We keep losing repeat business to the big tooling catalogues because we don't have a trigon turning insert for small lathes. The customers are job shops turning and facing stainless and low-carbon steel. Their main complaint is long stringy chips wrapping round the work. I want one stock item that runs in both left- and right-hand holders, about 200,000 a year. It's a consumable on a tight budget, and buyers compare price per cutting corner, so get as many good corners out of it as you can. Unused corners have to stay fresh until their turn, and the operator needs to see which ones are spent.

It has to drop into existing size 06 trigon holders to ISO 1832: 80° noses, 9.525 mm inscribed circle ±0.05, pocket walls square to the shim, working edge 4.76 mm above the shim ±0.13, and a 3.81 mm ±0.08 straight hole for the holder's lever. The holder has a 95° approach and tips the insert 6° down in both directions. Customers' programs assume a 1.2 mm nose radius. Whichever corner is in use, its tip should sit within 0.08 mm of nominal in plan. Cuts run from 0.6 to 3 mm deep at 0.2 to 0.4 mm a turn, 150 to 220 m/min, dry or under emulsion. Chips should break over that whole range, and a corner should last at least 10 minutes.

We're a normal cutting-tool works: milling, turning, tool grinding, spark erosion, powder presses and furnaces, brazing, heat treatment, and coating of either common kind. We have the usual suppliers for tool steel, carbide, ceramics and abrasives.

The designer's answer:

## What the cut asks for

The heaviest cut in the brief is 3 mm deep at 0.4 mm a turn. At about 2,000 N/mm² of specific force the main force is 3 × 0.4 × 2,000 = 2,400 N. Operators overrun, so I set the top of the insert's working range at 3.5 mm and 0.5 mm: 3.5 × 0.5 × 2,000 = 3,500 N, all of it at the tip, the worst place for bending the nose.

The lightest cut is 0.6 mm deep. With a 1.2 mm nose radius, only the rounded nose is then cutting, so chip control has to work there as well as along the straight edge.

The holder fixes the outline: six flanks round a 9.525 mm circle, three 80° noses, and three blunt 160° corners between them. The faces, the edge and the material are mine to choose.

## Three corners or six

| Choice | Option | Result |
| --- | --- | --- |
| Corners | One cutting face, flat base | Simple support, but only three corners to share the cost |
| | **Two identical cutting faces** | Six corners; the lower edges must be kept off the shim |
| Flanks | Relieved | Natural clearance, but the lower rim is smaller and cannot cut |
| | **Square** | Both rims cut; the holder's 6° tilt gives the clearance |
| Chip control | Flat face with a loose breaker plate | Another part to set, and one setting does not suit 0.6 and 3 mm cuts |
| | Plain groove of constant section | Nothing close behind the nose for thin chips |
| | **Groove with a shaped inner wall** | Different obstacles for shallow and deep cuts, at no extra part |
| Material | High-speed steel | Softens well below the rake-face temperature at 150 m/min |
| | Ceramic | Stands the heat, but is brittle for a keen edge in stainless |
| | **Coated tungsten carbide** | Hard when hot and tough enough for an overhung nose |

The bold rows give a double-sided insert with square flanks, WNMG 060412 in the ISO code.

## Keeping the idle edges off the shim

Each face has a raised central seat, 0.1 mm above its cutting edge. The seats are 4.86 mm apart, which puts the working edge 4.76 mm above the shim. Seat and edge levels are each held to ±0.025 mm, so the idle edge clears the shim by at least 0.1 − 0.05 = 0.05 mm. A drop of 0.05 mm could leave no gap at all.

The seat is a star. Its broad points aim at the noses and, with the horns described below, reach about 4.66 mm from the bore axis. Narrow arms reach 4.25 mm towards the blunt corners. The hub alone would stop at about 3.3 mm there and leave more of the flank overhanging.

The load point, 0.15 mm in from the tip, overhangs the seat by 6.59 − 4.66 = 1.93 mm. Across the nose at the seat's end the body is 4.61 mm wide and 4.26 mm deep between groove floors. Bending stress at 3,500 N is 6 × 3,500 × 1.93 / (4.61 × 4.26²) ≈ 480 N/mm². Carbide with about 10% cobalt has a rupture strength of 2,000 N/mm² or more.

The same overhang tries to tip the insert. With the load at the tip, the holder must hold down at the bore with 2,400 × 1.93 / 4.66 ≈ 1,000 N at the brief's limit. Partway round the nose, the load lies further outside the line from star point to arm, 1.78 mm against a lever of 3.84 mm to the bore axis, and the need rises to 0.46 of the cutting force: about 1,100 N, or 1,600 N at 3,500 N.

## The edge, and breaking chips from 0.6 to 3 mm

- **Edge:** honed to R0.03 mm against chipping, far smaller than the lowest feed of 0.2 mm.
- **Land:** 0.3 mm wide along the flanks, narrowing to 0.24 mm at the tips, before its rims are rounded. It backs up the edge.
- **Rake face:** falls at 22° to a floor 0.2 mm below the edge. Less the 6° tilt, it works at +16°.
- **Wall:** climbs 0.3 mm from floor to seat, at about 34° round the hub, and turns the deeper chips over.
- **Horn:** one on each star point, meeting the floor about 1.4 mm behind the tip before blending. It stands in the path of chips from the nose.
- **Deflectors:** one on each side of each nose, about 0.06 mm proud of the rake face, to lift thin chips once the cut is deeper than about 1.5 mm. Behind each is a small nick in the land's inner rim.

The edge and chip forms are mirrored about each nose, so either hand of holder works.

## Getting every tip to the same place

Flanks are held to ±0.01 mm. The nose centre and radius are held to ±0.01 mm each. After indexing, different flanks touch the pocket, and their error moves the insert by up to 0.01 / cos 50° = 0.016 mm. The flanks can also tilt within their limits: ±0.01 mm across a 4.9 mm flank lets the insert turn by 0.02 / 4.9. It turns about the nose held between the pocket walls, whose centre is 10.65 mm from the working tip, so the tip swings by 0.043 mm. Added end to end, that puts the tip out by at most 0.01 + 0.01 + 0.016 + 0.043 = 0.079 mm.

Limits of ±0.02 mm look close enough until the flanks tilt: 0.02 + 0.02 + 0.031 ≈ 0.07 mm. But the swing is then 0.087 mm, over the limit by itself. The closer limits add grinding and gauging cost.

Flanks at ±0.01 mm put ±0.02 mm on the 9.525 mm circle, or ±0.2%, closer than I trust sintering to hold. The flanks and noses are therefore ground.

## Pressed, then ground only where it counts

| Piece or surface | Material | Process | What it asks of the shape |
| --- | --- | --- | --- |
| Insert body, 1 off | Tungsten carbide | Pressed between two punches round a core rod, then sintered | Straight flanks and bore; every face form open to the punch |
| Seats | Same | Diamond-ground | The highest surfaces, so a flat wheel touches nothing else |
| Flanks and noses | Same | Diamond-ground | Plain flats and arcs, no relief |
| Edges, lands, grooves | Same | Honed, blasted and polished to Ra 0.4 | Open, rounded forms |
| Coat | TiAlN under gold TiN | PVD | Rounded edges; a few micrometres, allowed for when the flanks and noses are ground |

The alternative is to cut and sink each insert from solid carbide. Even at 10 minutes apiece that is 200,000 × 10 / 60 ≈ 33,000 machine hours a year. Pressing forms both faces in one stroke, and the tooling is shared by the whole run.

CVD with an alumina layer would resist heat better. I choose PVD because it is thin and is laid down cooler, which suits a keen edge in stainless.

## Bore and corner marks

The bore is a plain 3.81 mm cylinder with R0.1 mm mouths. Its ±0.08 mm limit suits a sintered hole. A shallow five-lobed channel surrounds it.

A dimple about 0.3 mm across marks the first corner on each face, so the operator can count round from it. The gold also rubs off the flank of a used corner.

## From press to lathe

There is nothing to assemble and nothing bought in but powder and consumables. The order is press, sinter, grind seats, grind flanks and noses, hone, blast, polish, coat, inspect. Seats come before flanks because the lower seat is the first datum. At the lathe the insert goes down over the lever onto the shim, back against both walls, and is clamped.

## Check against the brief

| Target | Verdict |
| --- | --- |
| Size 06 pocket, circle ±0.05 mm | Met: 9.525 mm, ±0.02 mm |
| Edge 4.76 ±0.13 mm above shim | Met: ±0.05 mm, either way up |
| Straight hole 3.81 ±0.08 mm | Met |
| Nose radius 1.2 mm | Met: ±0.01 mm |
| Tip within 0.08 mm, any corner | Met: 0.079 mm at worst, flank tilt included |
| Left- and right-hand holders | Met by symmetry |
| As many corners as possible | Met: six |
| Unused corners stay fresh | Met at the shim: at least 0.05 mm clear; damage from flying chips to be tested |
| Spent corners visible | To be tested; the dimple is small |
| Strength at 3 mm and 0.4 mm a turn | Met for nose bending: about 330 N/mm² at 2,400 N; edge chipping and hold-down to be tested |
| Chips break over the whole range | To be tested |
| 10 minutes a corner, 150 to 220 m/min, dry or wet | To be tested |
| 200,000 a year on a tight budget | Not costed |

Weak spots still open:

- At low feed much of the cutting happens on the land, which works at −6°, so forces rise there. If chips or corner life fall short at 0.2 mm a turn, the land must narrow.
- ±0.025 mm between a sintered land and a ground seat is demanding. Off-centre flank grinding also changes the land width. Sintered blanks have to be measured before release; if their lands stray further, the edge needs a deeper drop below the seat.
- Grinding all the flanks, and to ±0.01 mm, adds cost that an as-sintered insert avoids. The price per corner must be worked out, grinding included, before the insert goes into stock.
- PVD gives up alumina's heat barrier at the top speeds. Should a corner last under 10 minutes at 220 m/min, the coat must change to CVD with alumina.

One more is a hazard: heavy cuts depend on the holder's hold-down and may need a top clamp, and an insert that lifts can shatter and throw carbide at the operator. So the box names the lever holders that the insert may run in, and a holder goes on it only once it has been measured to hold down with at least 1,600 N. None has been measured yet, and each one left off counts against the brief's drop-in fit.

design.py (build123d, millimetres) builds the pieces and their assembly, and ends with product, the parts list, where each made piece names the folder of its shop programs. Its other words: bodies: what moves as one, the first standing still; order: each copy with the way it comes from, and how far; part_of: the larger machine; yearly: how many are made in a year; spec: the ratings, loads, sizes and flows of such a product; tolerances: datums, sizes and fits that matter, by piece.

FILE: design.py
from math import cos, radians, sin, tan

from build123d import *


# Faces that fit the holder: ISO 1832 WNMG 060412
INSCRIBED_D = 9.525
THICKNESS = 4.76  # from the cutting edge to the opposite seating face
BORE_D = 3.81
NOSE_ANGLE = 80
NOSE_R = 1.2
CORNERS = 3

# Cutting edge and chip groove
HONE_R = 0.03
EDGE_DROP = 0.1  # under the seating face, so that the idle edges clear the shim
LAND = 0.3
GROOVE_NOSE_R = 0.8  # narrows the land toward the tip
RAKE_ANGLE = 22
GROOVE_DEPTH = 0.2  # under the edge
LAND_BLEND, FLOOR_BLEND = 0.2, 0.5

# Star plateau; a reach is counted from the axis of the bore
STAR_REACH, STAR_TIP_R = 4.3, 0.35
CREST_ANGLE, FOOT_ANGLE = 66, 54
HUB_REACH, HUB_CORNER_R, VALLEY_R = 3.0, 1.2, 0.6
HUB_RUN, TIP_RUN = 0.45, 0.55  # width of the chip-curling wall in plan
ARM_REACH, ARM_TIP_R, ARM_ANGLE, ARM_DRAFT = 4.25, 0.25, 44, 30
ARM_BLEND, ROOT_BLEND = 0.15, 0.08

# Chip formers: a keeled horn on each star point, a deflector on each side of each nose
HORN_AT, HORN_LENGTH, HORN_R, HORN_SINK, HORN_BLEND = 4.05, 3.4, 0.68, 0.58, 0.3
KEEL_OFFSET, KEEL_R = 0.15, 0.12
DEFLECTOR_AT, DEFLECTOR_INSET = 3.5, 0.48
DEFLECTOR_LENGTH, DEFLECTOR_R, DEFLECTOR_SINK = 1.8, 0.18, 0.3
NICK_AT, NICK_INSET, NICK_R, NICK_DEPTH = 2.8, 0.4, 0.25, 0.035

# Bore surround and first-corner mark
MOUTH_R, LIP_R = 0.1, 0.05
RING_R = 2.18
LOBES, LOBE_REACH, LOBE_WIDTH, LOBE_ANGLE = 5, 2.45, 1.3, 70
CHANNEL_R, CHANNEL_DEPTH, CHANNEL_BEND = 0.13, 0.1, 0.18
DIMPLE_AT, DIMPLE_R, DIMPLE_DEPTH = 3.15, 0.16, 0.09

# Limits, plus or minus, and roughness
LEVEL_TOLERANCE = 0.025  # of seat, lands and groove: half the edge's drop is left at worst
FLANK_TOLERANCE = 0.01  # of flanks, nose centres and radii: tips stay within 0.08 even if the flanks tilt
HONE_TOLERANCE = 0.01
BORE_TOLERANCE = 0.08
RA = 0.4
GAUGE_AT = 2.0  # along a flank, where the edge's section is measured

SEAT_Z = (THICKNESS + EDGE_DROP) / 2
EDGE_Z = SEAT_Z - EDGE_DROP
FLOOR_Z = EDGE_Z - GROOVE_DEPTH
RAKE_RUN = GROOVE_DEPTH / tan(radians(RAKE_ANGLE))
STEP = 180 / CORNERS  # from a nose to the next blunt corner
FLANK_TURN = 90 - NOSE_ANGLE / 2  # from a nose to the normal of its flank
NOSES = [2 * k * STEP for k in range(CORNERS)]
FLANKS = [nose + side * FLANK_TURN for nose in NOSES for side in (1, -1)]
NOSE_REACH = (INSCRIBED_D / 2 - NOSE_R) / cos(radians(FLANK_TURN)) + NOSE_R


def polar(r, angle, z=0):
    return Vector(r, 0, z).rotate(Axis.Z, angle)


def gauged(inset, z):
    """A point of the measured section on each side of the insert."""
    return [list(Vector(INSCRIBED_D / 2 - inset, -GAUGE_AT, side * z).rotate(Axis.Z, FLANK_TURN)) for side in (1, -1)]


def corners(inset=0):
    """Noses and blunt corners in turn, before rounding; the first nose lies on +X."""
    r = INSCRIBED_D / 2 - inset
    turns = [FLANK_TURN, STEP - FLANK_TURN] * CORNERS
    return [polar(r / cos(radians(turn)), k * STEP) for k, turn in enumerate(turns)]


def trigon(inset, corner_r):
    """The outline, inset from the cutting edge."""
    with BuildSketch() as outline:
        Polygon(*corners(inset), align=None)
        fillet(outline.vertices(), corner_r)
    return outline.sketch


def wedge(reach, tip_r, angle):
    """A round-tipped point along +X, rooted at the bore."""
    root = BORE_D / 2
    apex = reach - tip_r + tip_r / sin(radians(angle / 2))
    half = (apex - root) * tan(radians(angle / 2))
    with BuildSketch() as outline:
        Polygon((root, -half), (apex, 0), (root, half), align=None)
        fillet(outline.vertices().sort_by(Axis.X)[-1], tip_r)
    return outline.sketch


def star(angle, hub_run=0, tip_run=0):
    """A hexagonal hub with a point toward each nose, each grown by its run."""
    point = wedge(STAR_REACH + tip_run, STAR_TIP_R + tip_run, angle)
    with BuildSketch() as outline:
        RegularPolygon(HUB_REACH + hub_run, 2 * CORNERS, major_radius=False)
        fillet(outline.vertices(), HUB_CORNER_R + hub_run)
        with PolarLocations(0, CORNERS):
            add(point)
        fillet(outline.vertices().sort_by_distance((0, 0, 0))[:2 * CORNERS], VALLEY_R)
    return outline.sketch


def spindle(length, r):
    """An arc turned about its chord, which lies along X."""
    with BuildPart() as body:
        with BuildSketch(Plane.XZ):
            with BuildLine():
                arc = ThreePointArc((-length / 2, 0), (0, -r), (length / 2, 0))
                Line(arc @ 1, arc @ 0)
            make_face()
        revolve(axis=Axis.X)
    return body.part


def horn():
    """What two spindles side by side share, from the groove's floor to the plateau; they meet in a rounded keel."""
    with BuildPart() as body:
        with Locations((0, KEEL_OFFSET, SEAT_Z - HORN_SINK)):
            add(spindle(HORN_LENGTH, HORN_R))
        mirror(about=Plane.XZ, mode=Mode.INTERSECT)
        split(bisect_by=Plane.XY.offset(SEAT_Z), keep=Keep.BOTTOM)
        split(bisect_by=Plane.XY.offset(FLOOR_Z), keep=Keep.TOP)
        fillet(body.edges().filter_by_position(Axis.Y, -KEEL_R / 2, KEEL_R / 2), KEEL_R)
    return body.part


def channel():
    """The round-bottomed, lobed channel about the bore."""
    with BuildSketch(Plane.XY.offset(SEAT_Z + CHANNEL_R - CHANNEL_DEPTH)) as course:
        Circle(RING_R)
        with PolarLocations((LOBE_REACH + BORE_D / 2) / 2, LOBES, 180):
            Trapezoid(LOBE_WIDTH, LOBE_REACH - BORE_D / 2, LOBE_ANGLE, rotation=-90)
        fillet(course.vertices(), CHANNEL_BEND)
    path = course.sketch.wire()
    with BuildPart() as ring:
        with BuildSketch(Plane(path @ 0, x_dir=(0, 0, 1), z_dir=path % 0)):
            Circle(CHANNEL_R)
        sweep(path=path)
    return ring.part


def make_insert():
    seat, edge, floor = (Plane.XY.offset(z) for z in (SEAT_Z, EDGE_Z, FLOOR_Z))
    arm_run = (SEAT_Z - FLOOR_Z) * tan(radians(ARM_DRAFT))
    with BuildPart() as insert:
        # Upper half of the body; the flanks have no relief
        with BuildSketch():
            add(trigon(0, NOSE_R))
        extrude(amount=EDGE_Z)
        fillet(insert.edges().group_by(Axis.Z)[-1], HONE_R)

        # The rake face falls from the land to the groove's floor
        with BuildSketch(edge):
            add(trigon(LAND, GROOVE_NOSE_R))
        with BuildSketch(floor):
            add(trigon(LAND + RAKE_RUN, GROOVE_NOSE_R - RAKE_RUN))
        loft(ruled=True, mode=Mode.SUBTRACT)
        land = insert.faces().sort_by(Axis.Z)[-1]
        fillet(land.inner_wires()[0].edges(), LAND_BLEND)

        # The wavy wall climbs to the plateau and curls the chip
        with BuildSketch(floor):
            add(star(FOOT_ANGLE, HUB_RUN, TIP_RUN))
        with BuildSketch(seat):
            add(star(CREST_ANGLE))
        loft(ruled=True)
        groove_floor = insert.faces().filter_by(Plane.XY).sort_by(Axis.Z)[1]
        fillet(groove_floor.edges(), FLOOR_BLEND)

        # Horns, level with the plateau
        with PolarLocations(HORN_AT, CORNERS):
            add(horn())
        fillet(insert.edges(Select.NEW) - insert.faces().sort_by(Axis.Z)[-1].edges(), HORN_BLEND)

        # Arms carry the seating face out to the blunt corners
        with BuildSketch(floor):
            with PolarLocations(0, CORNERS, STEP):
                add(wedge(ARM_REACH + arm_run, ARM_TIP_R + arm_run, ARM_ANGLE))
        extrude(amount=SEAT_Z - FLOOR_Z, taper=ARM_DRAFT)
        fillet(insert.edges(Select.NEW) - insert.faces().sort_by(Axis.Z)[-1].edges(), ARM_BLEND)

        # Deflectors lift thin chips off the rake face; behind each is a nick in the land's inner rim
        for side in (1, -1):
            with PolarLocations(INSCRIBED_D / 2, CORNERS, side * FLANK_TURN):
                with Locations((-NICK_INSET, -side * NICK_AT, EDGE_Z + NICK_R - NICK_DEPTH)):
                    Sphere(NICK_R, rotation=(0, -90, 0), mode=Mode.SUBTRACT)
                with Locations((-DEFLECTOR_INSET, -side * DEFLECTOR_AT, SEAT_Z - DEFLECTOR_SINK)):
                    add(spindle(DEFLECTOR_LENGTH, DEFLECTOR_R), rotation=(0, 0, 90))
            fillet(insert.edges(Select.NEW), ROOT_BLEND)

        # Plain bore for the holder's lever or lock pin, its surround, and the dimple
        Hole(BORE_D / 2)
        fillet(insert.edges(Select.LAST).sort_by(Axis.Z)[-1], MOUTH_R)
        add(channel(), mode=Mode.SUBTRACT)
        fillet(insert.edges(Select.NEW), LIP_R)
        with Locations((DIMPLE_AT, 0, SEAT_Z + DIMPLE_R - DIMPLE_DEPTH)):
            Sphere(DIMPLE_R, rotation=(0, -90, 0), mode=Mode.SUBTRACT)
        fillet(insert.edges(Select.NEW), LIP_R)

        mirror(about=Plane.XY)  # the underside repeats the top
    return insert.part


if __name__ == "__main__":
    assembly = Compound(children=[
        Location((0, 0, SEAT_Z), (0, 0, -90)) * make_insert(),  # Insert-1
    ])

product = {
    "name": "Trigon turning insert WNMG 060412",
    "yearly": 200000,
    "part_of": "lathe tool holder",
    "pieces": {"Insert": {"folder": "insert", "material": "tungsten carbide", "finish": "gold pvd"}},
    "bodies": {"insert": ["Insert-1"]},
    "order": [{"put": ["Insert-1"]}],
    "spec": {
        "size": [12.0, 11.6, 2 * SEAT_Z],
        "grams": 5.3,
        "mates": [["Insert-1", "WNMG 06"]],
        # Main cutting force on the front nose: 3.5 deep at 0.5 a turn, the top of the working range.
        # It spreads along the edge, with feed and radial forces, against the holder's clamp; here one point
        "loads": [{"on": "Insert-1", "newtons": 3500, "way": [0, 0, -1], "at": [0, LAND / 2 - NOSE_REACH, THICKNESS]}],
    },
    "tolerances": {"Insert": {  # ISO 1832 class M, with seat, lands, flanks and noses held closer
        "general": "ISO 2768-fH",
        # The lower seat, and the two flanks that bear on the pocket's walls
        "datums": [[-HUB_REACH, 0, -SEAT_Z], *[list(polar(INSCRIBED_D / 2, flank)) for flank in FLANKS[-2:]]],
        "features": [
            {"at": [0, 0, 0], "size": [-BORE_TOLERANCE, BORE_TOLERANCE], "position": BORE_TOLERANCE},
            {"at": [-HUB_REACH, 0, SEAT_Z], "place": LEVEL_TOLERANCE, "ra": RA},
            # Flanks and noses: each tip lies within class M's 0.08
            *[{"at": list(polar(INSCRIBED_D / 2, flank)), "place": FLANK_TOLERANCE, "ra": RA} for flank in FLANKS],
            *[{"at": list(polar(NOSE_REACH, nose)), "size": [-2 * FLANK_TOLERANCE, 2 * FLANK_TOLERANCE],
               "position": 2 * FLANK_TOLERANCE, "ra": RA} for nose in NOSES],
            # Hone, land, rake face and groove floor
            *[{"at": at, "d": 2 * HONE_R, "size": [-2 * HONE_TOLERANCE, 2 * HONE_TOLERANCE]}
              for at in gauged(HONE_R, EDGE_Z - HONE_R)],
            *[{"at": at, "place": LEVEL_TOLERANCE, "ra": RA} for at in (
                *gauged(LAND / 2, EDGE_Z),
                *gauged(LAND + RAKE_RUN / 2, EDGE_Z - GROOVE_DEPTH / 2),
                *gauged(LAND + RAKE_RUN + FLOOR_BLEND / 2, FLOOR_Z))],
        ],
    }},
}
